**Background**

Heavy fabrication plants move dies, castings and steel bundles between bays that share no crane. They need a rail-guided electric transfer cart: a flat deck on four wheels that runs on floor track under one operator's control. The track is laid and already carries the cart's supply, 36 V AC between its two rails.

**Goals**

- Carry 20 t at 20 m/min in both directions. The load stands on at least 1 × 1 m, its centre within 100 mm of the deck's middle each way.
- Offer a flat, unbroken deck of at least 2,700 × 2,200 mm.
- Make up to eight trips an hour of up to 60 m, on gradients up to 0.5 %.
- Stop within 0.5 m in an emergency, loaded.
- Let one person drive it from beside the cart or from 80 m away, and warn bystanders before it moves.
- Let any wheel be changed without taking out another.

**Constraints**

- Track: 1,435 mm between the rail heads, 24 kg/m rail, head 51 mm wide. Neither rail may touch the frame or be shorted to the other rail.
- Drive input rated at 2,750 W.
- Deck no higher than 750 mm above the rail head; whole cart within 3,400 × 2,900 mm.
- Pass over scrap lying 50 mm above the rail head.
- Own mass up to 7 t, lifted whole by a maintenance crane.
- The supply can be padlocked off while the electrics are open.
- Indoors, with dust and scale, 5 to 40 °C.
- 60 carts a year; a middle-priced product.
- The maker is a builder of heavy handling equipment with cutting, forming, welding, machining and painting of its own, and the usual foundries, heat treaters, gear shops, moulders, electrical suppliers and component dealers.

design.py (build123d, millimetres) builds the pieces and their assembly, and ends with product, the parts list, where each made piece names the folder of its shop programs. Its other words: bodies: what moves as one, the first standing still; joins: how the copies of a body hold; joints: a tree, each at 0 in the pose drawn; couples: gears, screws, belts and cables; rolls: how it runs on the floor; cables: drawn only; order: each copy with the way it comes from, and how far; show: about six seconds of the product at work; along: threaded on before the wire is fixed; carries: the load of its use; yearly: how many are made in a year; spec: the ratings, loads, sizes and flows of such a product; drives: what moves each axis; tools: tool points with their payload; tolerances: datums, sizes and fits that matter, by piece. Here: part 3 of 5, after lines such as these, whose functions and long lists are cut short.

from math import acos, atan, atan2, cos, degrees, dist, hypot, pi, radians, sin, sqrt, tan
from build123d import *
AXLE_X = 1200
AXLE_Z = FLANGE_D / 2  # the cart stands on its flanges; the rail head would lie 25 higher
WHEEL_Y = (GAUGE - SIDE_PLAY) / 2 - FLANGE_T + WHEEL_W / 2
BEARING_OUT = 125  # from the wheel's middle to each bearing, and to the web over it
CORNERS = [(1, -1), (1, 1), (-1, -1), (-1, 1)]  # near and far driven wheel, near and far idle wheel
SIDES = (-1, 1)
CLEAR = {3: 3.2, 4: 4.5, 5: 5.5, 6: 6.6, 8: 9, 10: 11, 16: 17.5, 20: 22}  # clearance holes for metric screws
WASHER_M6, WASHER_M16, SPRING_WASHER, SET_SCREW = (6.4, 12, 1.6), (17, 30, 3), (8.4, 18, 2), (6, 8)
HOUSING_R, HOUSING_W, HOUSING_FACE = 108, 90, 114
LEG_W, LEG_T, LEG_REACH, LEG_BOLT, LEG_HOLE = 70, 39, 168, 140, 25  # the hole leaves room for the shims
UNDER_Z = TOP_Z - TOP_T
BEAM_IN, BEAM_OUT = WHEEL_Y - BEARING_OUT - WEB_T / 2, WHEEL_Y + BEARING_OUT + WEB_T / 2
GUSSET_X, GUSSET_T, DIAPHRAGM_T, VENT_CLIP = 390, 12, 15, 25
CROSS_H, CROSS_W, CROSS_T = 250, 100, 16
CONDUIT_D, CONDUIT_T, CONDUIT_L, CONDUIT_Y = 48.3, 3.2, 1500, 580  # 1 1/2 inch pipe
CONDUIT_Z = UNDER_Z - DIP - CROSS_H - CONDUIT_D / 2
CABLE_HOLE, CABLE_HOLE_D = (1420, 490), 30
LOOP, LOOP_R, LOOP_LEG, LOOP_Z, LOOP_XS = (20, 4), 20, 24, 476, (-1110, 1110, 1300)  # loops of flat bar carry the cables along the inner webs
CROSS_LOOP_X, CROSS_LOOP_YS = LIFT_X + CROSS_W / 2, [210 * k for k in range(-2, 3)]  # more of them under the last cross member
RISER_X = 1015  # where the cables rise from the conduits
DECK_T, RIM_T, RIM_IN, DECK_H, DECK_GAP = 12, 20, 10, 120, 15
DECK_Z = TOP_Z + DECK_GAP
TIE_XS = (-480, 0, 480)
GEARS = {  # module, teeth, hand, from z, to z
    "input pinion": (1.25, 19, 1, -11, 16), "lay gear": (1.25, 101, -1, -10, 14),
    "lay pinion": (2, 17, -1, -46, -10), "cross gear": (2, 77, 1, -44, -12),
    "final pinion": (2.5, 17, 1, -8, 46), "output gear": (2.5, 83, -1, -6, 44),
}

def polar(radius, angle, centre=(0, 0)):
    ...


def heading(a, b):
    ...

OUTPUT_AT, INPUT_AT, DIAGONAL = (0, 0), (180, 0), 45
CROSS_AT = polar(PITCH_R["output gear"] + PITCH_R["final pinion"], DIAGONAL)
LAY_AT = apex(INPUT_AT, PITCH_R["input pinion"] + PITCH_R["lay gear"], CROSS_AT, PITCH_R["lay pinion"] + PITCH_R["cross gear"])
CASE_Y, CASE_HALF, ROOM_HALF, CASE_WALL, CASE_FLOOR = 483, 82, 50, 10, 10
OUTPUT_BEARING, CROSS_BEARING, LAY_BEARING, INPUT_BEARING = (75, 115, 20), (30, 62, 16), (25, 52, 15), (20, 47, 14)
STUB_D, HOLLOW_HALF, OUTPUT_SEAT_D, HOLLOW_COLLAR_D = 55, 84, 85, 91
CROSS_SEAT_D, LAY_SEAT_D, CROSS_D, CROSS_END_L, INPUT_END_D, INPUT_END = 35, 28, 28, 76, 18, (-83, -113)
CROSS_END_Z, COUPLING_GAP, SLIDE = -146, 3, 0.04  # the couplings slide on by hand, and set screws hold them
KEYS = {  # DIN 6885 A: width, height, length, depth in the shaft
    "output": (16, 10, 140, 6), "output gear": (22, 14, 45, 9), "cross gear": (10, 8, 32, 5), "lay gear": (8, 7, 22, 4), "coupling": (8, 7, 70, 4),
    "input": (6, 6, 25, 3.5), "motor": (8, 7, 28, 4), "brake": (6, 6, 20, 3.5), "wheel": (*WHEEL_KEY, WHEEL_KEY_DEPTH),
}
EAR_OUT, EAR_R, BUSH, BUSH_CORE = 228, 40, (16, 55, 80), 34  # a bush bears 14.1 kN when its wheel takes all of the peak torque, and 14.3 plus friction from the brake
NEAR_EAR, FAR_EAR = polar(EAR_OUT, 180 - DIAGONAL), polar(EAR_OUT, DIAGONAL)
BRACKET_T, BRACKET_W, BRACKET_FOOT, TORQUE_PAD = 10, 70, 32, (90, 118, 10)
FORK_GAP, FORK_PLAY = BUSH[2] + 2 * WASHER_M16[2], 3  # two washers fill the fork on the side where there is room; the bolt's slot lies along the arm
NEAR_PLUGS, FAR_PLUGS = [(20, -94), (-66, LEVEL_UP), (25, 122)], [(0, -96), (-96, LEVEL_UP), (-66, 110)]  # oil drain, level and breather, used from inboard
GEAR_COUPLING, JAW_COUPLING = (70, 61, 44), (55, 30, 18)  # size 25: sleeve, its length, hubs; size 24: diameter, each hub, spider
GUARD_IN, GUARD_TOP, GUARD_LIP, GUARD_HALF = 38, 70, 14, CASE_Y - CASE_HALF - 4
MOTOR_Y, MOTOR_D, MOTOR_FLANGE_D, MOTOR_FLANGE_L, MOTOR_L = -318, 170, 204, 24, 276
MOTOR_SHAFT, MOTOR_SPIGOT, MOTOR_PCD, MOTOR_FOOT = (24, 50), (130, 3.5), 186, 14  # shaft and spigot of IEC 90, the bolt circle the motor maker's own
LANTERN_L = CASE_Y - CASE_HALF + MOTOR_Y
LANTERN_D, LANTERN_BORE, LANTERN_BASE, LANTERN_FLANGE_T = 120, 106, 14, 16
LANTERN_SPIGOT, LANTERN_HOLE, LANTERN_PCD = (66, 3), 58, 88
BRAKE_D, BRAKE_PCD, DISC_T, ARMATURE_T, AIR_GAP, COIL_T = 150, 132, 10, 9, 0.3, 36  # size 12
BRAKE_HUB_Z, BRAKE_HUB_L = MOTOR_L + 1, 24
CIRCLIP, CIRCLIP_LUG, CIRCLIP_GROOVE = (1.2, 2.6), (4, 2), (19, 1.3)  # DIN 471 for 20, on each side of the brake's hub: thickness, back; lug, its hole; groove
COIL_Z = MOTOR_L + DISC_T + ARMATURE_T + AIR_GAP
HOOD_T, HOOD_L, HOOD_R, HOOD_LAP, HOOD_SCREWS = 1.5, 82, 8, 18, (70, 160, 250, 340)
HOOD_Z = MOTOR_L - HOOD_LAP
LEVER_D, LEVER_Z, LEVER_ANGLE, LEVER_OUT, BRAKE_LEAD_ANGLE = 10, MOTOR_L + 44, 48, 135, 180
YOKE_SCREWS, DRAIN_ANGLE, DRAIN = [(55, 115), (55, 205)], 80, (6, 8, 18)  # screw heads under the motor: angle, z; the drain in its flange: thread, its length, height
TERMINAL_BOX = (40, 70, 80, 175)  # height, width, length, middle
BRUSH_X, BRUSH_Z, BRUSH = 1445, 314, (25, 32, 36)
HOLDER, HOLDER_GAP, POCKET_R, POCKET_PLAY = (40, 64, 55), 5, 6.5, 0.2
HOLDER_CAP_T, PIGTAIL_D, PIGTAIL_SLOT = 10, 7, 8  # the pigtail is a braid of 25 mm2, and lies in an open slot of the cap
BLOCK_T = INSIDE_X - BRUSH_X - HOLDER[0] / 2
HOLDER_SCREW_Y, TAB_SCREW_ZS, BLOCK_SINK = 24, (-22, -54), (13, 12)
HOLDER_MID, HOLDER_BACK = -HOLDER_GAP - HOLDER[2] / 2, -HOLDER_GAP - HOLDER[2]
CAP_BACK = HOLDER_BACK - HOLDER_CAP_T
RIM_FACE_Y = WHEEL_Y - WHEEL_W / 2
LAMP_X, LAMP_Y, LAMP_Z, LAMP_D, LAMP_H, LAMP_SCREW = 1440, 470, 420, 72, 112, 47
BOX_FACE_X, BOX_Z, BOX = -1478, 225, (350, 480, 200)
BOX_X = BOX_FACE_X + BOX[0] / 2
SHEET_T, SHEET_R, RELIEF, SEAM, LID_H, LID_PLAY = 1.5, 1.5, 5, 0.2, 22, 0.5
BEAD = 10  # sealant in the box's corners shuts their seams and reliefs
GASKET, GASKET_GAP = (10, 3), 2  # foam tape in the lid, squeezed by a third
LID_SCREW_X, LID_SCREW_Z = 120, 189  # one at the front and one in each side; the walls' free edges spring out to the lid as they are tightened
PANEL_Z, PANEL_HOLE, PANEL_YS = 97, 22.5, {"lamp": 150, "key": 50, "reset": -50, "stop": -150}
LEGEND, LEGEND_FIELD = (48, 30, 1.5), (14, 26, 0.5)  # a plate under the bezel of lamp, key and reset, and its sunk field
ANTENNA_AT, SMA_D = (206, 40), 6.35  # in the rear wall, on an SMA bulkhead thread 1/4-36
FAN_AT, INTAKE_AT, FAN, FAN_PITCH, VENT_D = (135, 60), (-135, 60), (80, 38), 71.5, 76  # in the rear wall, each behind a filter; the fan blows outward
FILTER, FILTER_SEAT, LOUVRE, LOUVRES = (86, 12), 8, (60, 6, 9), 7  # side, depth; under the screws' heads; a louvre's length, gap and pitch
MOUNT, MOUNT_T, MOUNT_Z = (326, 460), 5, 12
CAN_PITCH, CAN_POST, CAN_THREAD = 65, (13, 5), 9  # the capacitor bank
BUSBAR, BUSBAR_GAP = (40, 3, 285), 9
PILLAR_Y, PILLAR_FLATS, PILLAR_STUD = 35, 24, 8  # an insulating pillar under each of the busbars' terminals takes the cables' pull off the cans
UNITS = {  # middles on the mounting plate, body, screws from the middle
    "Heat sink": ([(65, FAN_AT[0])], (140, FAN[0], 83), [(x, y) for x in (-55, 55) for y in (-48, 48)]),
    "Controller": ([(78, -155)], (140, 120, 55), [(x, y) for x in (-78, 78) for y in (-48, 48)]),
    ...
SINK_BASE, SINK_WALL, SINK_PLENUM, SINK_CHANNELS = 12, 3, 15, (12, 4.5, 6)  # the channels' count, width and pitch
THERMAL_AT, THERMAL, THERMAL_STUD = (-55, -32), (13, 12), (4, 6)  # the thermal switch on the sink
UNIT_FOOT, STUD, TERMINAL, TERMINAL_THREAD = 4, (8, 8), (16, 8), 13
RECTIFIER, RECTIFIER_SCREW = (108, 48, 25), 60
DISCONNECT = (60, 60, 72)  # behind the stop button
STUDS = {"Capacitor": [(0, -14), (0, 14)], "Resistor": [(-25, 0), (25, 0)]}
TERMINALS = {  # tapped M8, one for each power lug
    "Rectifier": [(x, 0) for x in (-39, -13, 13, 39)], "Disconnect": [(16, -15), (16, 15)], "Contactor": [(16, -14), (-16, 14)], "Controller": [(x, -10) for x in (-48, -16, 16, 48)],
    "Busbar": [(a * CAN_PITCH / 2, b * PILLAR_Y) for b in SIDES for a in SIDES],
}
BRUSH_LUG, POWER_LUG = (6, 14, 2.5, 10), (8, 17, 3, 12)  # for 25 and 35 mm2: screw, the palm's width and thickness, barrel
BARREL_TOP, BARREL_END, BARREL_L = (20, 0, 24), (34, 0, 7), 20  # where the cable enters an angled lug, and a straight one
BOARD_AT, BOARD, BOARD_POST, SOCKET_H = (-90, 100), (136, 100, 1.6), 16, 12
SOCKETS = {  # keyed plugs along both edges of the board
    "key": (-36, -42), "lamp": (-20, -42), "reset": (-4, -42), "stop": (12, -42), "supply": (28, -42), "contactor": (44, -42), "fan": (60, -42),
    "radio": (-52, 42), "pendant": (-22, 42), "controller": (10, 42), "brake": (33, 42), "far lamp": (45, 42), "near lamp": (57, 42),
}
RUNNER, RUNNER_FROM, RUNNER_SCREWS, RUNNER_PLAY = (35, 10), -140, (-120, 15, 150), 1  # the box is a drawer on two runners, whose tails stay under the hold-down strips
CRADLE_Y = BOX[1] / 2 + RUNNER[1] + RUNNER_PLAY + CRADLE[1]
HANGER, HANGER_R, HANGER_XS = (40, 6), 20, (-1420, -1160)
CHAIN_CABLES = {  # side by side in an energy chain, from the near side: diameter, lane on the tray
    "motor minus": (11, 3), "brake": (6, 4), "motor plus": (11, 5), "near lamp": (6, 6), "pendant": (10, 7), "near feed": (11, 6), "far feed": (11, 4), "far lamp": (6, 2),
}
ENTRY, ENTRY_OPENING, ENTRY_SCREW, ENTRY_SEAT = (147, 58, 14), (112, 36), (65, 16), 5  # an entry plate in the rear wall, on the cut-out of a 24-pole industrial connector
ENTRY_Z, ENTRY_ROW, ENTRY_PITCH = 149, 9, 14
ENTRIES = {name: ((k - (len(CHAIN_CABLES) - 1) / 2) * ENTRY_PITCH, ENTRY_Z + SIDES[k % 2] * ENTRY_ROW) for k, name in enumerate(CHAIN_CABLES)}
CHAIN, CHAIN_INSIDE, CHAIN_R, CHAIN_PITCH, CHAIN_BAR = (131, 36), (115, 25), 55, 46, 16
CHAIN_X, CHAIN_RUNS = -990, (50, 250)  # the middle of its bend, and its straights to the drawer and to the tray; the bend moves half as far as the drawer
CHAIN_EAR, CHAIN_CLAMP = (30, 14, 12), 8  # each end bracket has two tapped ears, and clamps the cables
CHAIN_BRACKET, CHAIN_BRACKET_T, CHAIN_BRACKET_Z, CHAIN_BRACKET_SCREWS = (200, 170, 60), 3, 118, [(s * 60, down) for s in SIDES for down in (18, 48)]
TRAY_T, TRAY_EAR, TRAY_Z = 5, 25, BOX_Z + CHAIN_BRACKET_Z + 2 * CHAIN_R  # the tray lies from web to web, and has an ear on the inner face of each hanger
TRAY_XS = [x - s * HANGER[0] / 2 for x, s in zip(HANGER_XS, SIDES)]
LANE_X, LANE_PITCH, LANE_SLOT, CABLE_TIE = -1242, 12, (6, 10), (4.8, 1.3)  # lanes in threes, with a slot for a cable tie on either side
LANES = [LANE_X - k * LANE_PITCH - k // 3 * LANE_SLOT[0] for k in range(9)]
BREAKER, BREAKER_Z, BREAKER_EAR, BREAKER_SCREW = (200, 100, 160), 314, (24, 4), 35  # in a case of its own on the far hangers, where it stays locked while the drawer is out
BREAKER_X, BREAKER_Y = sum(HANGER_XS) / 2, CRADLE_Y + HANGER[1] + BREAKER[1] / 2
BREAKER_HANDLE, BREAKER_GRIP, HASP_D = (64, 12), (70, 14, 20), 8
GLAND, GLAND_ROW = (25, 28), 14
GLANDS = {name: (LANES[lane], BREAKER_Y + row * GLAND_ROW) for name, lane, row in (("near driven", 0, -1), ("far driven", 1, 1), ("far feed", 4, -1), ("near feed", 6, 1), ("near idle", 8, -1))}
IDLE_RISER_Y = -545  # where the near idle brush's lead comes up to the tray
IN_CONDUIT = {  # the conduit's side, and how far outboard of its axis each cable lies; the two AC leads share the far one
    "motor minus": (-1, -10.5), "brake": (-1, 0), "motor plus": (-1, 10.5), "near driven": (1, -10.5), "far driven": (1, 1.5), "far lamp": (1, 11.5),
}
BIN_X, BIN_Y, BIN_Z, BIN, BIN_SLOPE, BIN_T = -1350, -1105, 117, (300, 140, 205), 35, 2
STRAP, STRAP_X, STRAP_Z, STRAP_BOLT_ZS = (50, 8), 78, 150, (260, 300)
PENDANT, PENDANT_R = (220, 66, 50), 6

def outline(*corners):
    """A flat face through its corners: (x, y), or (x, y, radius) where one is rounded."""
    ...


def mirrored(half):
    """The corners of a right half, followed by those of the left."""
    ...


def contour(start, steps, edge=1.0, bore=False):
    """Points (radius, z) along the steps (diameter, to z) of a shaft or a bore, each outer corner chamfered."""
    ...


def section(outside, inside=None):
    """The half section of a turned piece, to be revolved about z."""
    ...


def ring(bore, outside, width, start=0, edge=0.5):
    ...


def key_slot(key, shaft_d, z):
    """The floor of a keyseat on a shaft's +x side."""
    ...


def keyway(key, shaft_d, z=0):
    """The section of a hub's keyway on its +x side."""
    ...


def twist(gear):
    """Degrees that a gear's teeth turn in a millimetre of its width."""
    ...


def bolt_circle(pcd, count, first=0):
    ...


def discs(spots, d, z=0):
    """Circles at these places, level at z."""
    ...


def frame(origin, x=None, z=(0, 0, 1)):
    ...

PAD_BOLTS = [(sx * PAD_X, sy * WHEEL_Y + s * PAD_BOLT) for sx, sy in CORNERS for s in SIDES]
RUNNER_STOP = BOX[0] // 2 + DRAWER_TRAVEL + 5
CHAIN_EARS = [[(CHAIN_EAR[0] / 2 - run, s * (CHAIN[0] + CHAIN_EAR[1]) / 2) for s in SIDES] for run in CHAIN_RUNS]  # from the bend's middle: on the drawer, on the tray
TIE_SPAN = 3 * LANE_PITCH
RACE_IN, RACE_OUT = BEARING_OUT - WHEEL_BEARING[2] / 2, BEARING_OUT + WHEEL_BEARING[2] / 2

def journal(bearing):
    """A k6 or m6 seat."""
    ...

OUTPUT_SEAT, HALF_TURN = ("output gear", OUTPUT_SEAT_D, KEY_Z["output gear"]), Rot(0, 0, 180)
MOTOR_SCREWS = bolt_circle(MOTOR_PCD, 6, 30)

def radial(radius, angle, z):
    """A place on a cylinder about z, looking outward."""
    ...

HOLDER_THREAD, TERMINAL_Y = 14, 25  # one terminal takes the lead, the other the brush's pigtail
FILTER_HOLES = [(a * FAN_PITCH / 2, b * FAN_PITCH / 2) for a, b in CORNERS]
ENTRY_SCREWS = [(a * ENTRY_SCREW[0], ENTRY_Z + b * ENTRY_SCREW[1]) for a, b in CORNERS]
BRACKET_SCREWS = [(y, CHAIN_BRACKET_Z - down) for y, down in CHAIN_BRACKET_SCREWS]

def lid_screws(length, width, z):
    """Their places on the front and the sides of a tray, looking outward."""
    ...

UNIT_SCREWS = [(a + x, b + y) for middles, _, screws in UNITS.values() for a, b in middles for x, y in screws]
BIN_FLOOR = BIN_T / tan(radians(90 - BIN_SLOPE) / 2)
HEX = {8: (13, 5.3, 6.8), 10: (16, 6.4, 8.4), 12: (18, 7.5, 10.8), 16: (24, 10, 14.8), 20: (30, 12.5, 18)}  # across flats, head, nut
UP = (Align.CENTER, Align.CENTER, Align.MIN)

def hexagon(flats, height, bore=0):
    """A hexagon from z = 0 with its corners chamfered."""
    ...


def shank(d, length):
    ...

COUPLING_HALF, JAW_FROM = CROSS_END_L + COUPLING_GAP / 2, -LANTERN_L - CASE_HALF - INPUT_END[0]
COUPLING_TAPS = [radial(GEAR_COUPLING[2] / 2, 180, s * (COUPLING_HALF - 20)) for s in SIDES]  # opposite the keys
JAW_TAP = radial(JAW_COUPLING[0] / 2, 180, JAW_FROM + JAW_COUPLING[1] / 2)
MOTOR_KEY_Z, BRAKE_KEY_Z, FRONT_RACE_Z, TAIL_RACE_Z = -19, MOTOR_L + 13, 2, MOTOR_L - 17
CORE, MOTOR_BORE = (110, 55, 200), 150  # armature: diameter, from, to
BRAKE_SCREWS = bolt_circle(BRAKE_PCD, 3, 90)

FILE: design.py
def make_motor_stator():
    """Yoke, four poles, brush boxes, tail shield and terminal box."""
    with BuildPart() as stator:
        revolve(section([(MOTOR_D / 2, MOTOR_FLANGE_L), (MOTOR_D / 2, HOOD_Z - 1), (MOTOR_D / 2 - HOOD_T - 0.1, HOOD_Z - 1), (MOTOR_D / 2 - HOOD_T - 0.1, MOTOR_L)],
                        [(MOTOR_BORE / 2, MOTOR_FLANGE_L), (MOTOR_BORE / 2, HOOD_Z - 2), (INPUT_BEARING[1] / 2, HOOD_Z - 2), (INPUT_BEARING[1] / 2, MOTOR_L - 3), (19, MOTOR_L - 3), (19, MOTOR_L)]), Axis.Z)
        with BuildSketch(Plane.XY.offset(CORE[1])):
            Circle(MOTOR_BORE / 2)
            Circle(CORE[0] / 2 + 1, mode=Mode.SUBTRACT)
            for turn in (45, 135):
                Rectangle(MOTOR_D, 24, rotation=turn, mode=Mode.SUBTRACT)
        extrude(amount=CORE[2] - CORE[1])
        with Locations((0, 0, HOOD_Z - 2)):
            with PolarLocations(46, 4, 45):
                Box(30, 14, 32, align=(Align.CENTER, Align.CENTER, Align.MAX))
        with Locations((4 - MOTOR_D / 2 - TERMINAL_BOX[0] / 2 + 2, 0, TERMINAL_BOX[3])):
            Box(TERMINAL_BOX[0] + 4, *TERMINAL_BOX[1:3])
        for spot in YOKE_SCREWS:
            add(radial(MOTOR_D / 2 - 3, *spot) * hexagon(10, 7))
        extrude(discs(BRAKE_SCREWS, 6, MOTOR_L), -16, mode=Mode.SUBTRACT)
        with Locations(*[radial(MOTOR_D / 2, a, HOOD_Z + HOOD_LAP / 2) for a in HOOD_SCREWS]):
            Hole(5 / 2, 13)
    return stator.part


def make_motor_armature():
    """Shaft, wound core and commutator."""
    steps = [(MOTOR_SHAFT[0], -4), (journal(LAY_BEARING), FRONT_RACE_Z + LAY_BEARING[2]), (31, CORE[1] - 20), (92, CORE[1]), (CORE[0], CORE[2]), (92, CORE[2] + 18), (60, MOTOR_L - 26),
             (27, TAIL_RACE_Z), (journal(INPUT_BEARING), BRAKE_HUB_Z + BRAKE_HUB_L + 4)]
    with BuildPart() as armature:
        revolve(section(contour(-MOTOR_SHAFT[1], steps, 0.5)), Axis.Z)
        extrude(key_slot("motor", MOTOR_SHAFT[0], MOTOR_KEY_Z), 5, mode=Mode.SUBTRACT)
        extrude(key_slot("brake", INPUT_BEARING[0], BRAKE_KEY_Z), 5, mode=Mode.SUBTRACT)
        for z in (BRAKE_HUB_Z - CIRCLIP_GROOVE[1], BRAKE_HUB_Z + BRAKE_HUB_L):
            revolve(ring(CIRCLIP_GROOVE[0], INPUT_BEARING[1], CIRCLIP_GROOVE[1], z, 0), Axis.Z, mode=Mode.SUBTRACT)
    return armature.part


def splines(play=0):
    with BuildSketch() as hub:
        Circle(20 + play)
        with PolarLocations(20, 12):
            Rectangle(5 + 2 * play, 5 + 2 * play)
    return hub.sketch


def make_brake_hub():
    with BuildPart() as hub:
        extrude(splines(), BRAKE_HUB_L)
        Hole(INPUT_BEARING[0] / 2)
        extrude(keyway("brake", INPUT_BEARING[0]), BRAKE_HUB_L, mode=Mode.SUBTRACT)
    return hub.part


def make_circlip():
    """As it sits in its groove, open toward -x."""
    (thickness, back), (lug, eye), seat = CIRCLIP, CIRCLIP_LUG, CIRCLIP_GROOVE[0] / 2
    lugs = [polar(seat + lug / 2, 180 + s * 16) for s in SIDES]
    with BuildPart() as clip:
        with BuildSketch():
            with Locations((back / 4, 0)):
                Circle(seat + 3 * back / 4)
            with Locations(*lugs):
                Circle(lug / 2)
                Circle(eye / 2, mode=Mode.SUBTRACT)
            Circle(seat, mode=Mode.SUBTRACT)
            Rectangle(seat + lug, eye, align=(Align.MAX, Align.CENTER), mode=Mode.SUBTRACT)
        extrude(amount=thickness)
    return clip.part


def make_brake_disc():
    with BuildPart() as disc:
        Cylinder(BRAKE_PCD / 2 - 8, DISC_T, align=UP)
        extrude(splines(0.1), DISC_T, mode=Mode.SUBTRACT)
    return disc.part


def make_brake_plate():
    with BuildPart() as plate:
        revolve(ring(60, BRAKE_D, ARMATURE_T), Axis.Z)
        extrude(discs(BRAKE_SCREWS, 11.2), ARMATURE_T, mode=Mode.SUBTRACT)
    return plate.part


def make_brake_coil():
    """The magnet body on three distance sleeves. Coil, springs and the yoke that the release lever tilts lie within its outline"""
    with BuildPart() as body:
        revolve(ring(50, BRAKE_D, COIL_T, edge=1), Axis.Z)
        revolve(ring(76, 112, 2, -1, 0.3), Axis.Z, mode=Mode.SUBTRACT)
        extrude(discs(BRAKE_SCREWS, 11), MOTOR_L - COIL_Z)
        with Locations(*[(*spot, COIL_T) for spot in BRAKE_SCREWS]):
            CounterBoreHole(CLEAR[6] / 2, 5.5, BRAKE_SINK)
        with Locations(radial(BRAKE_D / 2 + 1, LEVER_ANGLE, LEVER_Z - COIL_Z)):
            Hole(LEVER_D / 2, 19)
    return body.part


BRAKE_SINK = COIL_Z + COIL_T - MOTOR_L - 48


def make_carbon_brush():
    with BuildPart() as brush:
        with BuildSketch():
            RectangleRounded(*BRUSH[:2], POCKET_R)
        extrude(amount=-BRUSH[2])
    return brush.part


def cable_lug(size, angled):
    """A tubular crimp lug; its palm lies on z = 0 and points along x."""
    screw, width, thickness, barrel_d = size
    reach = BARREL_TOP[0] if angled else BARREL_END[0] - BARREL_L
    with BuildPart() as lug:
        with BuildSketch():
            with Locations((reach / 2, 0)):
                SlotCenterToCenter(reach, width)
            Circle(CLEAR[screw] / 2, mode=Mode.SUBTRACT)
        extrude(amount=thickness)
        with BuildSketch(Plane(BARREL_TOP) if angled else Plane(BARREL_END, z_dir=(1, 0, 0))):
            Circle(barrel_d / 2)
        extrude(amount=-BARREL_TOP[2] if angled else -BARREL_L)
    return lug.part


def make_warning_lamp():
    """Base on z = 0, lens along z."""
    with BuildPart() as lamp:
        with BuildSketch():
            SlotOverall(2 * LAMP_SCREW + 20, LAMP_D + 4)
        extrude(amount=6)
        extrude(discs([(0, 0)], LAMP_D), LAMP_H)
        fillet(lamp.edges().group_by(Axis.Z)[-1], 8)
        extrude(discs([(s * LAMP_SCREW, 0) for s in SIDES], CLEAR[5]), 6, mode=Mode.SUBTRACT)
    return lamp.part


def make_pendant():
    """Keys for forward and back, the speed knob and a stop button."""
    with BuildPart() as case:
        Box(*PENDANT, align=UP)
        fillet(case.edges().filter_by(Axis.X), PENDANT_R)
        extrude(discs([(x, 0) for x in (-75, -30)], 24, PENDANT[2]), 4)
        extrude(discs([(15, 0)], 22, PENDANT[2]), 12)
        extrude(discs([(70, 0)], 34, PENDANT[2]), 12)
    return case.part


def panel_device(head, grip=None):
    """A 22 mm device: head (diameter, to z) in front of the panel at z = 0, threaded barrel and contacts behind it."""
    with BuildPart() as device:
        revolve(section(contour(-45, [(20, -16), (22, 0), *head], 1)), Axis.Z)
        if grip:
            with Locations((0, 0, head[-1][1])):
                Box(*grip, align=UP)
    return device.part


def make_legend_plate():
    high, wide, thick = LEGEND
    with BuildPart() as plate:
        with BuildSketch():
            with Locations(((high - wide) / 2, 0)):
                RectangleRounded(high, wide, 3)
            Circle(PANEL_HOLE / 2, mode=Mode.SUBTRACT)
        extrude(amount=thick)
        with BuildSketch(Plane.XY.offset(thick)):
            with Locations((high - wide / 2 - LEGEND_FIELD[0] / 2 - 2, 0)):
                RectangleRounded(*LEGEND_FIELD[:2], 1.5)
        extrude(amount=-LEGEND_FIELD[2], mode=Mode.SUBTRACT)
    return plate.part


def make_stop_button():
    """A mushroom on a long stem; its barrel screws through the panel into the disconnect."""
    with BuildPart() as button:
        revolve(section([(10, -15), (11, -14), (11, 0), (16, 0), (16, 10, 2), (11, 10), (11, 28, 20), (25, 44, 2), (25, 56, 8)]), Axis.Z)
    return button.part


def with_terminals(body, name):
    """The unit with tapped terminals standing on its top."""
    top = HEIGHTS[name] + TERMINAL[1]
    with BuildPart() as part:
        add(body)
        extrude(discs(TERMINALS[name], TERMINAL[0], top), -TERMINAL[1])
        extrude(discs(TERMINALS[name], 8, top), -TERMINAL_THREAD, mode=Mode.SUBTRACT)
    return part.part


HEIGHTS = {**{name: body[2] for name, (_, body, _) in UNITS.items()}, "Rectifier": RECTIFIER[2], "Disconnect": DISCONNECT[2]}


def make_disconnect():
    """A moulded case that lies with its face on z = 0."""
    with BuildPart() as block:
        with BuildSketch():
            RectangleRounded(*DISCONNECT[:2], 4)
        extrude(amount=DISCONNECT[2])
        extrude(discs([(0, 0)], 22), 16, mode=Mode.SUBTRACT)
    return with_terminals(block.part, "Disconnect")


BREAKER_SCREWS = [(x - BREAKER_X, s * BREAKER_SCREW) for x in HANGER_XS for s in SIDES]


def make_breaker():
    """A plastic case about its middle, with two mounting straps behind, six glands, and toward +y a rotary handle that takes a padlock."""
    (length, depth, height), (strap, foot) = BREAKER, BREAKER_EAR
    back, face = Plane.XZ.offset(depth / 2), Plane((0, depth / 2, 0), (1, 0, 0), (0, 1, 0))
    with BuildPart() as case:
        Box(*BREAKER)
        fillet(case.edges().filter_by(Axis.Y), 6)
        with BuildSketch(back):
            with GridLocations(0, 2 * BREAKER_SCREW, 1, 2):
                SlotCenterToCenter(HANGER_XS[1] - HANGER_XS[0], strap)
            with Locations(*BREAKER_SCREWS):
                Circle(CLEAR[6] / 2, mode=Mode.SUBTRACT)
        extrude(amount=-foot)
        extrude(discs([(x - BREAKER_X, y - BREAKER_Y) for x, y in GLANDS.values()], GLAND[0], height / 2), GLAND[1])
        extrude(Plane.YZ * discs([(0, 0)], GLAND[0], -length / 2), -GLAND[1])
        extrude(face * discs([(0, 0)], BREAKER_HANDLE[0]), BREAKER_HANDLE[1])
        with Locations(face.offset(BREAKER_HANDLE[1])):
            Box(*BREAKER_GRIP, align=UP)
        with Locations((-BREAKER_GRIP[0] / 3, depth / 2 + BREAKER_HANDLE[1] + BREAKER_GRIP[2] / 2, 0)):
            Hole(HASP_D / 2)
    return case.part


def chain_band(height, short=0):
    """The side view of a band of this height along the chain, which ends so far short of its ends."""
    with BuildSketch(Plane.XZ) as band:
        with BuildLine():
            Line((short - CHAIN_RUNS[0], -CHAIN_R), (0, -CHAIN_R))
            ThreePointArc((0, -CHAIN_R), (CHAIN_R, 0), (0, CHAIN_R))
            Line((0, CHAIN_R), (short - CHAIN_RUNS[1], CHAIN_R))
        trace(line_width=height)
    return band.sketch


CHAIN_SOLES = [s * CHAIN_R - CHAIN[1] / 2 for s in SIDES]


def make_energy_chain():
    """About the middle of its bend, as it lies with the drawer shut. Its links are drawn as one solid"""
    gaps = [(-k * CHAIN_PITCH, 0, CHAIN_R) for k in range(1, int((CHAIN_RUNS[1] - CHAIN_EAR[0]) / CHAIN_PITCH) + 1)]
    with BuildPart() as chain:
        extrude(chain_band(CHAIN[1]), CHAIN[0] / 2, both=True)
        extrude(chain_band(CHAIN_INSIDE[1], CHAIN_CLAMP), CHAIN_INSIDE[0] / 2, both=True, mode=Mode.SUBTRACT)
        with Locations(*gaps, *[Rot(0, turn, 0) * Pos(0, 0, CHAIN_R) for turn in range(0, 181, 45)]):
            Box(CHAIN_PITCH - 2 * CHAIN_BAR, CHAIN_INSIDE[0], CHAIN[1] + 4, mode=Mode.SUBTRACT)
        for run, s, ears, sole in zip(CHAIN_RUNS, SIDES, CHAIN_EARS, CHAIN_SOLES):
            with Locations(*[(*ear, sole) for ear in ears]):
                Box(*CHAIN_EAR, align=UP)
                Cylinder(5 / 2, CHAIN_EAR[2], align=UP, mode=Mode.SUBTRACT)
            for name, (d, _) in CHAIN_CABLES.items():
                extrude(Plane.YZ * discs([(ENTRIES[name][0], s * CHAIN_R)], d, -run), CHAIN_CLAMP, mode=Mode.SUBTRACT)
    return chain.part


def make_cable_entry():
    """Its spigot lines the wall's opening, and its grommets are drawn closed on their cables"""
    with BuildPart() as plate:
        with BuildSketch():
            with Locations((0, ENTRY_Z)):
                RectangleRounded(*ENTRY[:2], 6)
        extrude(amount=ENTRY[2])
        with BuildSketch():
            with Locations((0, ENTRY_Z)):
                RectangleRounded(*[side - 1 for side in ENTRY_OPENING], 2)
        extrude(amount=-2 * SHEET_T)
        for name, (d, _) in CHAIN_CABLES.items():
            with Locations(ENTRIES[name]):
                Hole(d / 2)
        with Locations(*[(*spot, ENTRY[2]) for spot in ENTRY_SCREWS]):
            CounterBoreHole(CLEAR[5] / 2, 5, ENTRY[2] - ENTRY_SEAT)
    return plate.part

def make_cable_tie():
    """Round three lanes and the tray under them, whose top is z = 0. Its head is left out"""
    (width, thickness), d = CABLE_TIE, max(d for d, _ in CHAIN_CABLES.values())
    with BuildPart() as tie:
        for out, mode in ((thickness, Mode.ADD), (0, Mode.SUBTRACT)):
            extrude(Plane.XZ * outline(*mirrored([(TIE_SPAN / 2 + out, -TRAY_T - out), (TIE_SPAN / 2 + out, d + out, d / 2 + out)])), width / 2, both=True, mode=mode)
    return tie.part


def make_lid_gasket():
    with BuildPart() as tape:
        with BuildSketch():
            Rectangle(*BOX[:2])
            Rectangle(BOX[0] - 2 * GASKET[0], BOX[1] - 2 * GASKET[0], mode=Mode.SUBTRACT)
        extrude(amount=GASKET[1])
    return tape.part


def make_corner_bead():
    """It stands in the corner of floor and walls."""
    with BuildPart() as bead:
        extrude(outline((0, 0), (BEAD, 0), (0, BEAD)), BOX[2] + GASKET_GAP - GASKET[1] - SHEET_T)
        fillet(bead.edges().group_by(Axis.Z)[0].sort_by(SortBy.LENGTH)[:2], SHEET_R)
    return bead.part


def make_filter():
    """Its louvres slope down and outward; the mat behind them is left out"""
    (side, depth), (length, gap, pitch) = FILTER, LOUVRE
    with BuildPart() as guard:
        with BuildSketch():
            RectangleRounded(side, side, 5)
        extrude(amount=depth)
        extrude(discs([(0, 0)], VENT_D), depth / 2, mode=Mode.SUBTRACT)
        for y in ((k - (LOUVRES - 1) / 2) * pitch for k in range(LOUVRES)):
            extrude(Plane.YZ * outline((y, depth / 2), (y + gap, depth / 2), (y, depth), (y - gap, depth)), length / 2, both=True, mode=Mode.SUBTRACT)
        with Locations(*[(*spot, depth) for spot in FILTER_HOLES]):
            CounterBoreHole(CLEAR[4] / 2, 4, depth - FILTER_SEAT)
    return guard.part


def unit(size, screws, studs=(), can=False):
    """A bought electrical unit on a foot plate, with its terminal studs."""
    reach = [2 * max(size[k] / 2, *(abs(s[k]) + 6 for s in screws)) for k in (0, 1)]
    with BuildPart() as part:
        with BuildSketch():
            if can:
                Circle(size[0] / 2)
                SlotOverall(reach[1], 12, rotation=90)
            else:
                RectangleRounded(*reach, 4)
        extrude(amount=UNIT_FOOT)
        with BuildSketch():
            Circle(size[0] / 2 - 0.5) if can else RectangleRounded(*size[:2], 4)
        extrude(amount=size[2])
        if studs:
            extrude(discs(studs, STUD[0], size[2]), STUD[1])
        extrude(discs(screws, CLEAR[5]), UNIT_FOOT, mode=Mode.SUBTRACT)
    return part.part


RECTIFIER_SCREWS = [(s * RECTIFIER_SCREW, 0) for s in SIDES]
SINK_TAPS = [(RECTIFIER_SCREWS, 5), ([THERMAL_AT], THERMAL_STUD[0])]
CAN_TOP = UNITS["Capacitor"][1][2] + CAN_POST[1]


def make_capacitor():
    with BuildPart() as can:
        add(unit(*UNITS["Capacitor"][1:], can=True))
        extrude(discs(STUDS["Capacitor"], CAN_POST[0], CAN_TOP), -CAN_POST[1])
        extrude(discs(STUDS["Capacitor"], 5, CAN_TOP), -CAN_THREAD, mode=Mode.SUBTRACT)
    return can.part


def make_busbar_pillar():
    with BuildPart() as pillar:
        add(hexagon(PILLAR_FLATS, CAN_TOP))
        revolve(shank(8, PILLAR_STUD), Axis.Z)
        extrude(discs([(0, 0)], 8, CAN_TOP), -TERMINAL_THREAD, mode=Mode.SUBTRACT)
    return pillar.part


def make_heat_sink():
    """A tunnel of fins whose plenum stands against the fan, so that all of the fan's air is drawn through it."""
    (_, (length, width, height), screws), (count, gap, pitch) = UNITS["Heat sink"], SINK_CHANNELS
    fins = height - SINK_BASE - SINK_WALL
    with BuildPart() as sink:
        with BuildSketch(Plane.YZ):
            Rectangle(width, height, align=UP[1:])
            Rectangle(width + 32, UNIT_FOOT, align=UP[1:])
            with Locations((0, SINK_WALL)):
                with GridLocations(pitch, 0, count, 1):
                    Rectangle(gap, fins, align=UP[1:], mode=Mode.SUBTRACT)
        extrude(amount=length / 2, both=True)
        with Locations(((length - SINK_PLENUM) / 2, 0, SINK_WALL)):
            Box(SINK_PLENUM, width - 2 * SINK_WALL, fins, align=UP, mode=Mode.SUBTRACT)
        extrude(discs(screws, CLEAR[5]), UNIT_FOOT, mode=Mode.SUBTRACT)
        for spots, d in SINK_TAPS:
            extrude(discs(spots, d, height), -10, mode=Mode.SUBTRACT)
    return sink.part


def make_fan():
    with BuildPart() as fan:
        with BuildSketch():
            RectangleRounded(FAN[0], FAN[0], 4)
            Circle(FAN[0] / 2 - 2, mode=Mode.SUBTRACT)
            Circle(17)
            with PolarLocations(27, 7):
                Rectangle(24, 3)
            with Locations(*FILTER_HOLES):
                Circle(4 / 2, mode=Mode.SUBTRACT)
        extrude(amount=FAN[1])
    return fan.part


# ================================================================ places
def lengthwise(y, thickness):
    """For a plate drawn in x and z, centred on this y."""
    return frame((0, y + thickness / 2, 0), (1, 0, 0), (0, -1, 0))


def crosswise(x, thickness, side=1, y=0):
    """For a plate drawn in y and z, centred on this x; side -1 turns it to the near side."""
    return frame((x - side * thickness / 2, y, 0), (0, side, 0), (side, 0, 0))


def meshed(gear, mate, mate_turn, toward):
    """The turn of a gear whose teeth lie in its mate's gaps; toward: the way from the mate to it."""
    z = max(GEARS[gear][3], GEARS[mate][3])
    gap = mate_turn + twist(mate) * (z - GEARS[mate][3]) - toward
    turn = toward + 180 - (gap * GEARS[mate][1] + 180) / GEARS[gear][1] - twist(gear) * (z - GEARS[gear][3])
    return turn % (360 / GEARS[gear][1])


FLIP = Rot(180, 0, 0)
CROSS_TURN = meshed("final pinion", "output gear", 0, DIAGONAL)
LAY_TURN = meshed("lay pinion", "cross gear", CROSS_TURN, heading(CROSS_AT, LAY_AT))
INPUT_TURN = meshed("input pinion", "lay gear", LAY_TURN, heading(LAY_AT, INPUT_AT))
FAR_TURN = meshed("output gear", "final pinion", 2 * DIAGONAL - CROSS_TURN, DIAGONAL + 180)
NEAR_CASE = frame((AXLE_X, -CASE_Y, AXLE_Z), (1, 0, 0), (0, -1, 0))
OVER = frame((0, 0, 0), (0, 1, 0), (0, 0, -1))  # turned over about the diagonal
FAR_CASE = Pos(0, 2 * CASE_Y, 0) * NEAR_CASE * OVER
GEAR_CASES = [NEAR_CASE, FAR_CASE]
OUTPUTS = [NEAR_CASE, FAR_CASE * Rot(0, 0, FAR_TURN)]
HOLLOWS = [place * HALF_TURN for place in OUTPUTS]
FINALS = [NEAR_CASE * Pos(*CROSS_AT) * Rot(0, 0, CROSS_TURN), FAR_CASE * Pos(*CROSS_AT) * Rot(0, 0, 2 * DIAGONAL - CROSS_TURN)]
LAY, INPUT = NEAR_CASE * Pos(*LAY_AT) * Rot(0, 0, LAY_TURN), NEAR_CASE * Pos(*INPUT_AT) * Rot(0, 0, INPUT_TURN)
CROSS = FINALS[0] * Pos(0, 0, -CASE_Y)
LANTERN_AT = NEAR_CASE * Pos(*INPUT_AT, -CASE_HALF) * FLIP
MOTOR, ROTOR = LANTERN_AT * Pos(0, 0, LANTERN_L), INPUT * Pos(0, 0, -CASE_HALF - LANTERN_L) * FLIP
EARS = [NEAR_CASE * Pos(*NEAR_EAR), FAR_CASE * Pos(*FAR_EAR)]
WHEELS = [place * Pos(0, 0, WHEEL_Y - CASE_Y) for place in HOLLOWS] + [frame((-AXLE_X, s * WHEEL_Y, AXLE_Z), (1, 0, 0), (0, s, 0)) for s in SIDES]
STATIONS = [(sx, sy * (WHEEL_Y + out * BEARING_OUT), sy * out) for sx, sy in CORNERS for out in (1, -1)]  # each wheel's outer, then its inner bearing
HOUSINGS = [frame((sx * AXLE_X, y, AXLE_Z), (sx, 0, 0) if way == sx else (0, 0, -1), (0, way, 0)) for sx, y, way in STATIONS]
LEGS = [housing * leg for housing in HOUSINGS for leg in (Pos(), OVER)]
OPEN = (1, 3)  # the housings through which a driven axle passes
BRUSHES = [frame((sx * BRUSH_X, sy * RIM_FACE_Y, BRUSH_Z), (sx, 0, 0), (0, sy, 0)) for sx, sy in CORNERS]
BLOCKS = [place * frame((HOLDER[0] / 2 + BLOCK_T, 0, 0), (0, 0, 1), (1, 0, 0)) for place in BRUSHES]
SINKS = [block * Pos(HOLDER_MID, s * HOLDER_SCREW_Y, -BLOCK_SINK[1]) for block in BLOCKS for s in SIDES]
LUGS = [place * frame((0, s * TERMINAL_Y, CAP_BACK), toward, (0, 0, -1)) for s, toward in ((1, (1, 0, 0)), (-1, (0, -1, 0))) for place in BRUSHES]  # leads, then pigtails
GUARD_AT = frame((AXLE_X + CROSS_AT[0], 0, AXLE_Z + CROSS_AT[1]), (1, 0, 0), (0, -1, 0))
GUARD_X = AXLE_X + CROSS_AT[0] + GUARD_IN - HANGER[1]  # the back of the guard's hangers
PORTS = [[half * Pos(x, y * s, ROOM_HALF + CASE_FLOOR) for x, y in spots] for half, s, spots in (
    (NEAR_CASE, 1, NEAR_PLUGS), (NEAR_CASE * FLIP, -1, NEAR_PLUGS), (FAR_CASE, 1, FAR_PLUGS), (FAR_CASE * OVER, 1, FAR_PLUGS))]  # each case's outboard, then its inboard half
KEEPER_ENDS = [wheel * turn * Pos(0, 0, RACE_OUT) for k, wheel in enumerate(WHEELS) for turn in (Pos(), FLIP)[:1 + k // 2]] + [place * FLIP * Pos(0, 0, HOLLOW_HALF) for place in OUTPUTS]
COUPLINGS = [final * Pos(0, 0, CROSS_END_Z - COUPLING_HALF) for final in FINALS]
SET_SCREWS = [place * tap * Pos(0, 0, (CROSS_D - SLIDE - GEAR_COUPLING[2]) / 2 + SET_SCREW[1]) for place in COUPLINGS for tap in COUPLING_TAPS]  # in each coupling, on the cross shaft, then on the pinion
SET_SCREWS += [ROTOR * JAW_TAP * Pos(0, 0, (INPUT_END_D - SLIDE - JAW_COUPLING[0]) / 2 + SET_SCREW[1])]
FORK_FACES = [end for ear in EARS for z in (BUSH[2] / 2, FORK_GAP / 2 + BRACKET_T) for end in (ear * Pos(0, 0, z), ear * FLIP * Pos(0, 0, z))]  # at each ear inside the fork, then outside
LEG_SPOTS = [leg * frame((LEG_T - HOUSING_FACE, LEG_BOLT, 0), (0, 0, 1), (1, 0, 0)) for leg in LEGS]
LANTERN_SPOTS = [LANTERN_AT * Pos(*spot, LANTERN_BASE) for spot in bolt_circle(LANTERN_PCD, 4, 45)] + [MOTOR * Pos(*spot, MOTOR_FOOT) for spot in MOTOR_SCREWS]
DECK_SPOTS = [Pos(*spot, UNDER_Z) * FLIP for spot in PAD_BOLTS]
LAMPS = [frame((s * LAMP_X, s * LAMP_Y, LAMP_Z), (0, 1, 0), (0, 0, -1)) for s in SIDES]
CABINET = Pos(BOX_X, 0, BOX_Z)
SHELF = CABINET * Pos(0, 0, MOUNT_Z + MOUNT_T)
FRONT = {name: CABINET * frame((-BOX[0] / 2, y, PANEL_Z), (0, 0, 1), (-1, 0, 0)) for name, y in PANEL_YS.items()}
LEGENDS = {name: place * Pos(0, 0, LEGEND[2]) for name, place in FRONT.items() if name != "stop"}  # their faces
REAR = CABINET * Plane.YZ.offset(BOX[0] / 2).location
FITTED = {name: [SHELF * Pos(*middle) for middle in middles] for name, (middles, *_) in UNITS.items()}
FITTED.update(Rectifier=[FITTED["Heat sink"][0] * Pos(0, 0, HEIGHTS["Heat sink"])], Disconnect=[FRONT["stop"] * FLIP * Pos(0, 0, SHEET_T)])
THERMAL_SWITCH = FITTED["Rectifier"][0] * Pos(*THERMAL_AT)
LID_WALLS = [CABINET * place for place in lid_screws(*BOX[:2], LID_SCREW_Z)]
WALL_NUTS = LID_WALLS + [REAR * Pos(*spot) for spot in ENTRY_SCREWS + BRACKET_SCREWS]
CHAIN_AT, BREAKER_AT = Pos(CHAIN_X, 0, TRAY_Z - CHAIN_SOLES[1]), Pos(BREAKER_X, BREAKER_Y, BREAKER_Z)
M5_SCREWS = {
    "units": [SHELF * Pos(*spot, UNIT_FOOT) for spot in UNIT_SCREWS] + [FITTED["Rectifier"][0] * Pos(*spot, UNIT_FOOT) for spot in RECTIFIER_SCREWS],
    "busbars": [can * Pos(*post, CAN_TOP + BUSBAR[1]) for can in FITTED["Capacitor"] for post in STUDS["Capacitor"]],
    "entry": [REAR * Pos(*spot, ENTRY_SEAT) for spot in ENTRY_SCREWS],
    "chain bracket": [REAR * Pos(*spot, CHAIN_BRACKET_T) for spot in BRACKET_SCREWS],
    **{end: [CHAIN_AT * Pos(*ear, sole - t) * FLIP for ear in ears] for end, ears, sole, t in zip(("moving end", "fixed end"), CHAIN_EARS, CHAIN_SOLES, (CHAIN_BRACKET_T, TRAY_T))},
    "lid": [wall * Pos(0, 0, LID_PLAY + SHEET_T) for wall in LID_WALLS],
    "hood": [MOTOR * radial(MOTOR_D / 2, a, HOOD_Z + HOOD_LAP / 2) for a in HOOD_SCREWS],
}


def terminal(name, k, turn=0):
    """The face of a power terminal, its x along the lug."""
    face = SHELF * Pos(0, 0, CAN_TOP + BUSBAR[1]) if name == "Busbar" else FITTED[name][0] * Pos(0, 0, HEIGHTS[name] + TERMINAL[1])
    return face * Pos(*TERMINALS[name][k]) * Rot(0, 0, turn)


MINUS_TURN = heading(*[tuple(terminal(*end).position) for end in (("Busbar", 2), ("Rectifier", 1))])
STRAIGHT_LUGS = {
    "disconnect in": terminal("Disconnect", 0), "disconnect out": terminal("Disconnect", 1), "bank minus in": terminal("Busbar", 2, MINUS_TURN),
    "bridge plus": terminal("Rectifier", 0, 185), "bridge minus": terminal("Rectifier", 1, MINUS_TURN + 180), "near feed": terminal("Rectifier", 2, 270), "far feed": terminal("Rectifier", 3, 270),
}
ANGLED_LUGS = {
    "contactor in": terminal("Contactor", 0), "contactor out": terminal("Contactor", 1, 90),
    "bank plus in": terminal("Busbar", 0, 270), "bank plus out": terminal("Busbar", 1, 270), "bank minus out": terminal("Busbar", 3),
    **{name: terminal("Controller", k, 90) for k, name in enumerate(("controller plus", "controller minus", "motor plus", "motor minus"))},
}
POWER_PALMS = [lug * Pos(0, 0, POWER_LUG[2]) for lug in (*STRAIGHT_LUGS.values(), *ANGLED_LUGS.values())]
RUNNER_SPOTS = [CABINET * frame((x, s * (BOX[1] / 2 - SHEET_T), RUNNER[0] / 2), z=(0, -s, 0)) for s in SIDES for x in RUNNER_SCREWS]
RUNNER_SPOTS += [CABINET * frame((RUNNER_STOP, s * (BOX[1] / 2 + RUNNER[1]), RUNNER[0] / 2), z=(0, s, 0)) for s in SIDES]  # the drawer's stops
BIN_AT = Pos(BIN_X, BIN_Y, BIN_Z)
PENDANT_UP = PENDANT[1] / 2 - PENDANT_R + (PENDANT_R + (PENDANT[2] - PENDANT_R) * sin(radians(BIN_SLOPE))) / cos(radians(BIN_SLOPE))
PENDANT_AT = BIN_AT * Pos(-25, -BIN_T, BIN_FLOOR) * Rot(-BIN_SLOPE, 0, 0) * Pos(0, -PENDANT_UP, 0)
HEAD_RAILS = [*[(sum(HANGER_XS) / 2, s * CRADLE_Y, -s) for s in SIDES], (BIN_X + 25, BIN_Y + STRAP[1], 1)]
MIDDLE_XS, DECK_MID = (-GUSSET_X, 0, GUSSET_X), DECK_Z + DECK_H / 2
WEB_YS = [sy * (WHEEL_Y + out * BEARING_OUT) for out in (-1, 1) for sy in SIDES]  # inner pair, outer pair


def on_key(place, key, shaft_d, z):
    return place * frame((shaft_d / 2 - KEYS[key][3], 0, z), (0, 0, 1), (1, 0, 0))


def both_ends(place, z):
    """At z on the outboard side and, turned over, on the inboard side."""
    return [place * Pos(0, 0, z), place * FLIP * Pos(0, 0, z)]


def at(place, *point):
    """A point of that place, in the cart's frame."""
    return [round(v, 2) for v in (place * Pos(*point)).position]


# ================================================================ cables
def cable(d, finish, *corners):
    """Straight runs from corner to corner, joined by bends of 3.2 diameters, or of the radius that follows a corner's z."""
    points = [Vector(*c[:3]) for c in corners]
    ways = [(b - a).normalized() for a, b in zip(points, points[1:])]
    through = [(points[0], ways[0])]
    for k, (before, after) in enumerate(zip(ways, ways[1:]), 1):
        back = (*corners[k], 3.2 * d)[3] * tan(radians(before.get_angle(after)) / 2)
        through += [(points[k] - before * back, before), (points[k] + after * back, after)]
    through.append((points[-1], ways[-1]))
    through = [here for here, last in zip(through, [None, *through]) if not last or (here[0] - last[0]).length > 0.05]
    return {"d": d, "finish": finish, "through": [["chassis", [round(v, 2) for v in p], [round(v, 4) for v in w]] for p, w in through]}


LEAD_D, LINK_Z, LEAD_SAGS = 11, 185, (250, 218)  # a power cable; the links' height in the box; the bottom of the loop under each driven wheel's brush
LOOP_Y, CROSS_LOOP_Z = BEAM_IN - LOOP_LEG, UNDER_Z - CROSS_H - LOOP_LEG


def barrel(name, beyond=0):
    """Where a cable enters a power lug, or a point so far out from a straight one."""
    return at(ANGLED_LUGS[name], *BARREL_TOP) if name in ANGLED_LUGS else at(STRAIGHT_LUGS[name], BARREL_END[0] + beyond, *BARREL_END[1:])


def screw_head(name):
    """The ring lug of a thin lead lies under this screw, and is left out"""
    return at(ANGLED_LUGS[name], 0, 0, POWER_LUG[2] + SPRING_WASHER[2] + HEX[8][1])


def stud(name, k, copy=0):
    """On a capacitor, the head of the busbar's screw; 0 is plus."""
    return at(FITTED[name][copy], *STUDS[name][k], CAN_TOP + BUSBAR[1] + 5 if name == "Capacitor" else HEIGHTS[name] + STUD[1])


def plug(name, x=0, y=0):
    """The control plug on top of a unit."""
    return at(FITTED[name][0], x, y, HEIGHTS[name])


def socket(name, aside=0):
    return at(CABINET * Pos(*BOARD_AT) * Pos(aside, 0), *SOCKETS[name], MOUNT_Z + BOARD_POST + BOARD[2] + SOCKET_H)


def over(point, high):
    return [*point[:2], BOX_Z + high]


def link(d, finish, a, b, high):
    """Inside the box: up from one terminal, across at this height, and down to the other."""
    return cable(d, finish, a, over(a, high), over(b, high), b)


def power_link(finish, a, b):
    return link(LEAD_D, finish, barrel(a), barrel(b), LINK_Z)


def to_entry(start, name, high=None):
    """Up from a terminal and across into line with its grommet; one that crosses others does so at this height, and then comes down."""
    y, z = ENTRIES[name]
    return [start, over(start, high or z), over((start[0], y), high or z), *([at(CABINET, 110, y, high), at(CABINET, 150, y, z)] if high else [])]


def on_tray(lane, y, d):
    return LANES[lane], y, TRAY_Z + d / 2


def through_chain(name, side):
    """Out through the entry plate, round the chain's bend, and down into its lane toward this side."""
    (y, z), (d, lane) = ENTRIES[name], CHAIN_CABLES[name]
    low, high = (at(CHAIN_AT, CHAIN_R, y, s * CHAIN_R) for s in SIDES)
    return [at(REAR, y, z, 30), at(CHAIN_AT, -CHAIN_RUNS[0] - 18, y, -CHAIN_R), (*low, CHAIN_R), (*high, CHAIN_R), (LANES[lane], *high[1:]), on_tray(lane, side * 130, d)]


def to_conduit(name, d, lane):
    """Along its lane to the beam, through the loop, and down to the conduit's line."""
    side, out = IN_CONDUIT[name]
    x, y, z = on_tray(lane, side * (LOOP_Y + out), d)
    return [(x, y, z), (TRAY_XS[1] - 10, y, z), (LOOP_XS[0] - 25, y, LOOP_Z), (-RISER_X, y, LOOP_Z), in_conduit(name, -RISER_X)]


def in_conduit(name, x):
    side, out = IN_CONDUIT[name]
    return x, side * (CONDUIT_Y + out), CONDUIT_Z


def to_cross_loops(name, aside, up):
    """From the conduit's line up to the loops under the last cross member, so far from their middle."""
    x = CROSS_LOOP_X + aside
    return [in_conduit(name, x), (x, IN_CONDUIT[name][0] * 490, CROSS_LOOP_Z + up)]


def up_the_riser(name):
    return [in_conduit(name, RISER_X), (RISER_X, LOOP_Y + IN_CONDUIT[name][1], LOOP_Z)]


def from_breaker(name):
    """Up out of its gland to the tray."""
    return [(*GLANDS[name], BREAKER_Z + BREAKER[2] / 2 + GLAND[1]), (*GLANDS[name], TRAY_Z + LEAD_D / 2)]


def brush_lead(k):
    """From the breaker to a brush's terminal."""
    (sx, sy), lug = CORNERS[k], at(LUGS[k], *BARREL_TOP)
    name, behind = ("near driven", "far driven", "near idle", "far idle")[k], (lug[0], lug[1] - sy * 38)
    if name == "far idle":
        gland = at(BREAKER_AT, -BREAKER[0] / 2 - GLAND[1], 0, 0)
        return cable(LEAD_D, "white plastic", gland, (lug[0], *gland[1:]), (lug[0], 440, lug[2] - 32), (*behind, lug[2]), lug)
    if name == "near idle":
        riser = on_tray(8, IDLE_RISER_Y, LEAD_D)
        return cable(LEAD_D, "white plastic", *from_breaker(name), riser, (*riser[:2], lug[2] - 40), (-1425, -530, lug[2] - 40), (*behind, lug[2]), lug)
    route, low = [*from_breaker(name), *to_conduit(name, LEAD_D, k)], LEAD_SAGS[k]
    if name == "near driven":  # it crosses to its own side only at the drive end
        route += to_cross_loops(name, 0, -12)
        route += [(CROSS_LOOP_X, -460, route[-1][2]), (RISER_X, -515, route[-1][2]), (RISER_X, -LOOP_Y, 330), (RISER_X, -LOOP_Y, LOOP_Z)]
    else:
        route += up_the_riser(name)
    drop = (1384, route[-1][1])
    return cable(LEAD_D, "white plastic", *route, (*drop, LOOP_Z), (*drop, low), (*behind, low), (*behind, lug[2]), lug)


def pigtail(k):
    """From the back of a brush, through its spring and the cap, round to its lug; the bend has the slack for 10 of wear."""
    lug, out = LUGS[k + 4], BARREL_TOP[2] + 30
    return cable(PIGTAIL_D, "copper", at(BRUSHES[k], 0, 0, -BRUSH[2]), at(BRUSHES[k], 0, 0, CAP_BACK - out), at(lug, *BARREL_TOP[:2], out), at(lug, *BARREL_TOP))


def to_drive_end(name, inside):
    return [*inside, *through_chain(name, IN_CONDUIT[name][0]), *to_conduit(name, *CHAIN_CABLES[name])]


def motor_lead(k):
    name, post = ("motor plus", "motor minus")[k], at(MOTOR, 6 - MOTOR_D / 2 - TERMINAL_BOX[0] - 2, 0, TERMINAL_BOX[3] - 20 + 40 * k)
    route = [*to_drive_end(name, to_entry(barrel(name), name)), *to_cross_loops(name, IN_CONDUIT[name][1], post[2] - CROSS_LOOP_Z)]
    return cable(LEAD_D, "black rubber", *route, (route[-1][0], *post[1:]), post)


def feed(name, finish):
    """From the bridge through the chain to the breaker."""
    start, (y, z) = barrel(name), ENTRIES[name]
    rising = [barrel(name, 10)] if z > ENTRY_Z else []
    return cable(LEAD_D, finish, start, *rising, over((start[0], y), z), *through_chain(name, 1), *reversed(from_breaker(name)))


def panel_lead(name, high):
    back = at(LEGENDS[name], 0, 0, -45)
    turn = [back[0] + 35, *back[1:]]
    via = [turn] if high == PANEL_Z else [over(turn, high), turn]
    return cable(4, "grey plastic", socket(name), over(socket(name), high), *via, back)


def fan_lead(s, finish):
    end = at(REAR, FAN_AT[0] - FAN[0] / 2, FAN_AT[1] - 3 * s, -SHEET_T - FAN[1] / 2)
    start = socket("fan", 2 * s)
    return cable(2, finish, start, (*start[:2], end[2]), (end[0], start[1], end[2]), end)


BRAKE_LEAD, PENDANT_END = at(MOTOR, -BRAKE_D / 2, 0, LEVER_Z), at(PENDANT_AT, PENDANT[0] / 2, 0, PENDANT[2] / 2)
LAMP_LEADS = [at(lamp, LAMP_D / 2, 0, 30) for lamp in LAMPS]
STOP_X = barrel("disconnect in")[0]
PLUS_WAY = [barrel("bridge plus"), barrel("bridge plus", 79), over((STOP_X, 60), LINK_Z), over(barrel("disconnect in"), LINK_Z), barrel("disconnect in")]
MINUS_WAY = [barrel("bridge minus"), barrel("bridge minus", 15), barrel("bank minus in", 15), barrel("bank minus in")]
BRAKE_WAY = [*to_drive_end("brake", to_entry(socket("brake"), "brake")), *to_cross_loops("brake", 0, 13)]
BRAKE_WAY += [(CROSS_LOOP_X, 45, BRAKE_WAY[-1][2]), (1060, *BRAKE_LEAD[1:]), BRAKE_LEAD]
FAR_LAMP_WAY = [*to_drive_end("far lamp", to_entry(socket("far lamp"), "far lamp", 170)), *up_the_riser("far lamp")]
FAR_LAMP_WAY += [(LAMP_X, *FAR_LAMP_WAY[-1][1:]), (LAMP_X, 545, LOOP_Z), (LAMP_X, 545, LAMP_LEADS[1][2]), LAMP_LEADS[1]]
NEAR_LAMP_WAY = [*to_entry(socket("near lamp"), "near lamp"), *through_chain("near lamp", -1), on_tray(6, -250, CHAIN_CABLES["near lamp"][0]),
                 (LANES[6], -390, 473), (-LAMP_X, -390, 473), (-LAMP_X, -390, LAMP_LEADS[0][2]), LAMP_LEADS[0]]
PENDANT_WAY = [*to_entry(socket("pendant"), "pendant"), *through_chain("pendant", -1), on_tray(7, -250, CHAIN_CABLES["pendant"][0]), (LANES[7], -370, CABLE_HOLE[1])]
PENDANT_WAY += [(-CABLE_HOLE[0], -480, CABLE_HOLE[1]), (-CABLE_HOLE[0], -960, CABLE_HOLE[1]), (BIN_X, -1040, 480), (BIN_X, -1140, 480),  # 3 m of it lie coiled in the pendant box and are drawn as one turn
                (-1440, -1190, 450), (-1465, -1215, 285), (-1320, -1215, 285), (-1320, -1190, 430), (-1225, -1170, 430), (-1222, *PENDANT_END[1:]), PENDANT_END]
COAX = at(FITTED["Receiver"][0], UNITS["Receiver"][1][0] / 2, ANTENNA_AT[0] - UNITS["Receiver"][0][0][1], ANTENNA_AT[1] - MOUNT_Z - MOUNT_T), at(REAR, *ANTENNA_AT, -8)


# ================================================================ order of assembly
def named(piece, *numbers):
    return [f"{piece}-{n}" for group in numbers for n in ([group] if isinstance(group, int) else group)]


def upto(first, count):
    return range(first, first + count)


def way(place, *direction):
    return [round(v, 4) for v in (place * Pos(*(direction or (0, 0, 1)))).position - place.position]


def put(copies, side=None, travel=None):
    copies = [copies] if isinstance(copies, str) else copies
    return {"put": copies, "from": list(side), "travel": travel} if side else {"put": copies}


def from_below(copies, side, travel):
    """Up from under the chassis, and then this far in from that side."""
    return {"put": copies, "path": [[round(travel * v, 2) for v in side], [0, 0, -500]]}


def group(name, *steps):
    return {"group": name, "steps": list(steps)}


def m5(where):
    """The M5 screws of that place."""
    before = list(M5_SCREWS)[:list(M5_SCREWS).index(where)]
    return named("Screw M5", upto(1 + sum(len(M5_SCREWS[name]) for name in before), len(M5_SCREWS[where])))


def driven_in(where):
    return [put(screw, way(place), 30) for screw, place in zip(m5(where), M5_SCREWS[where])]


def bearing(size, n):
    return [f"{size} bearing inner-{n}", f"{size} bearing outer-{n}"]


ABOVE, BELOW, NEAR, FAR, AHEAD, BEHIND = (0, 0, 1), (0, 0, -1), (0, -1, 0), (0, 1, 0), (1, 0, 0), (-1, 0, 0)
UPRIGHT = [abs(way(leg, 1, 0, 0)[0]) > 0.5 for leg in LEGS]
BLIND = [h for h in range(8) if h not in OPEN]  # the housings with a keeper and a blind cover
AXLES = named("Driven axle", 1, 2) + named("Idle axle", 1, 2)
TIES, HANGERS = len(TIE_XS), [named("Hanger", 1, 2), named("Breaker hanger", 1, 2)]
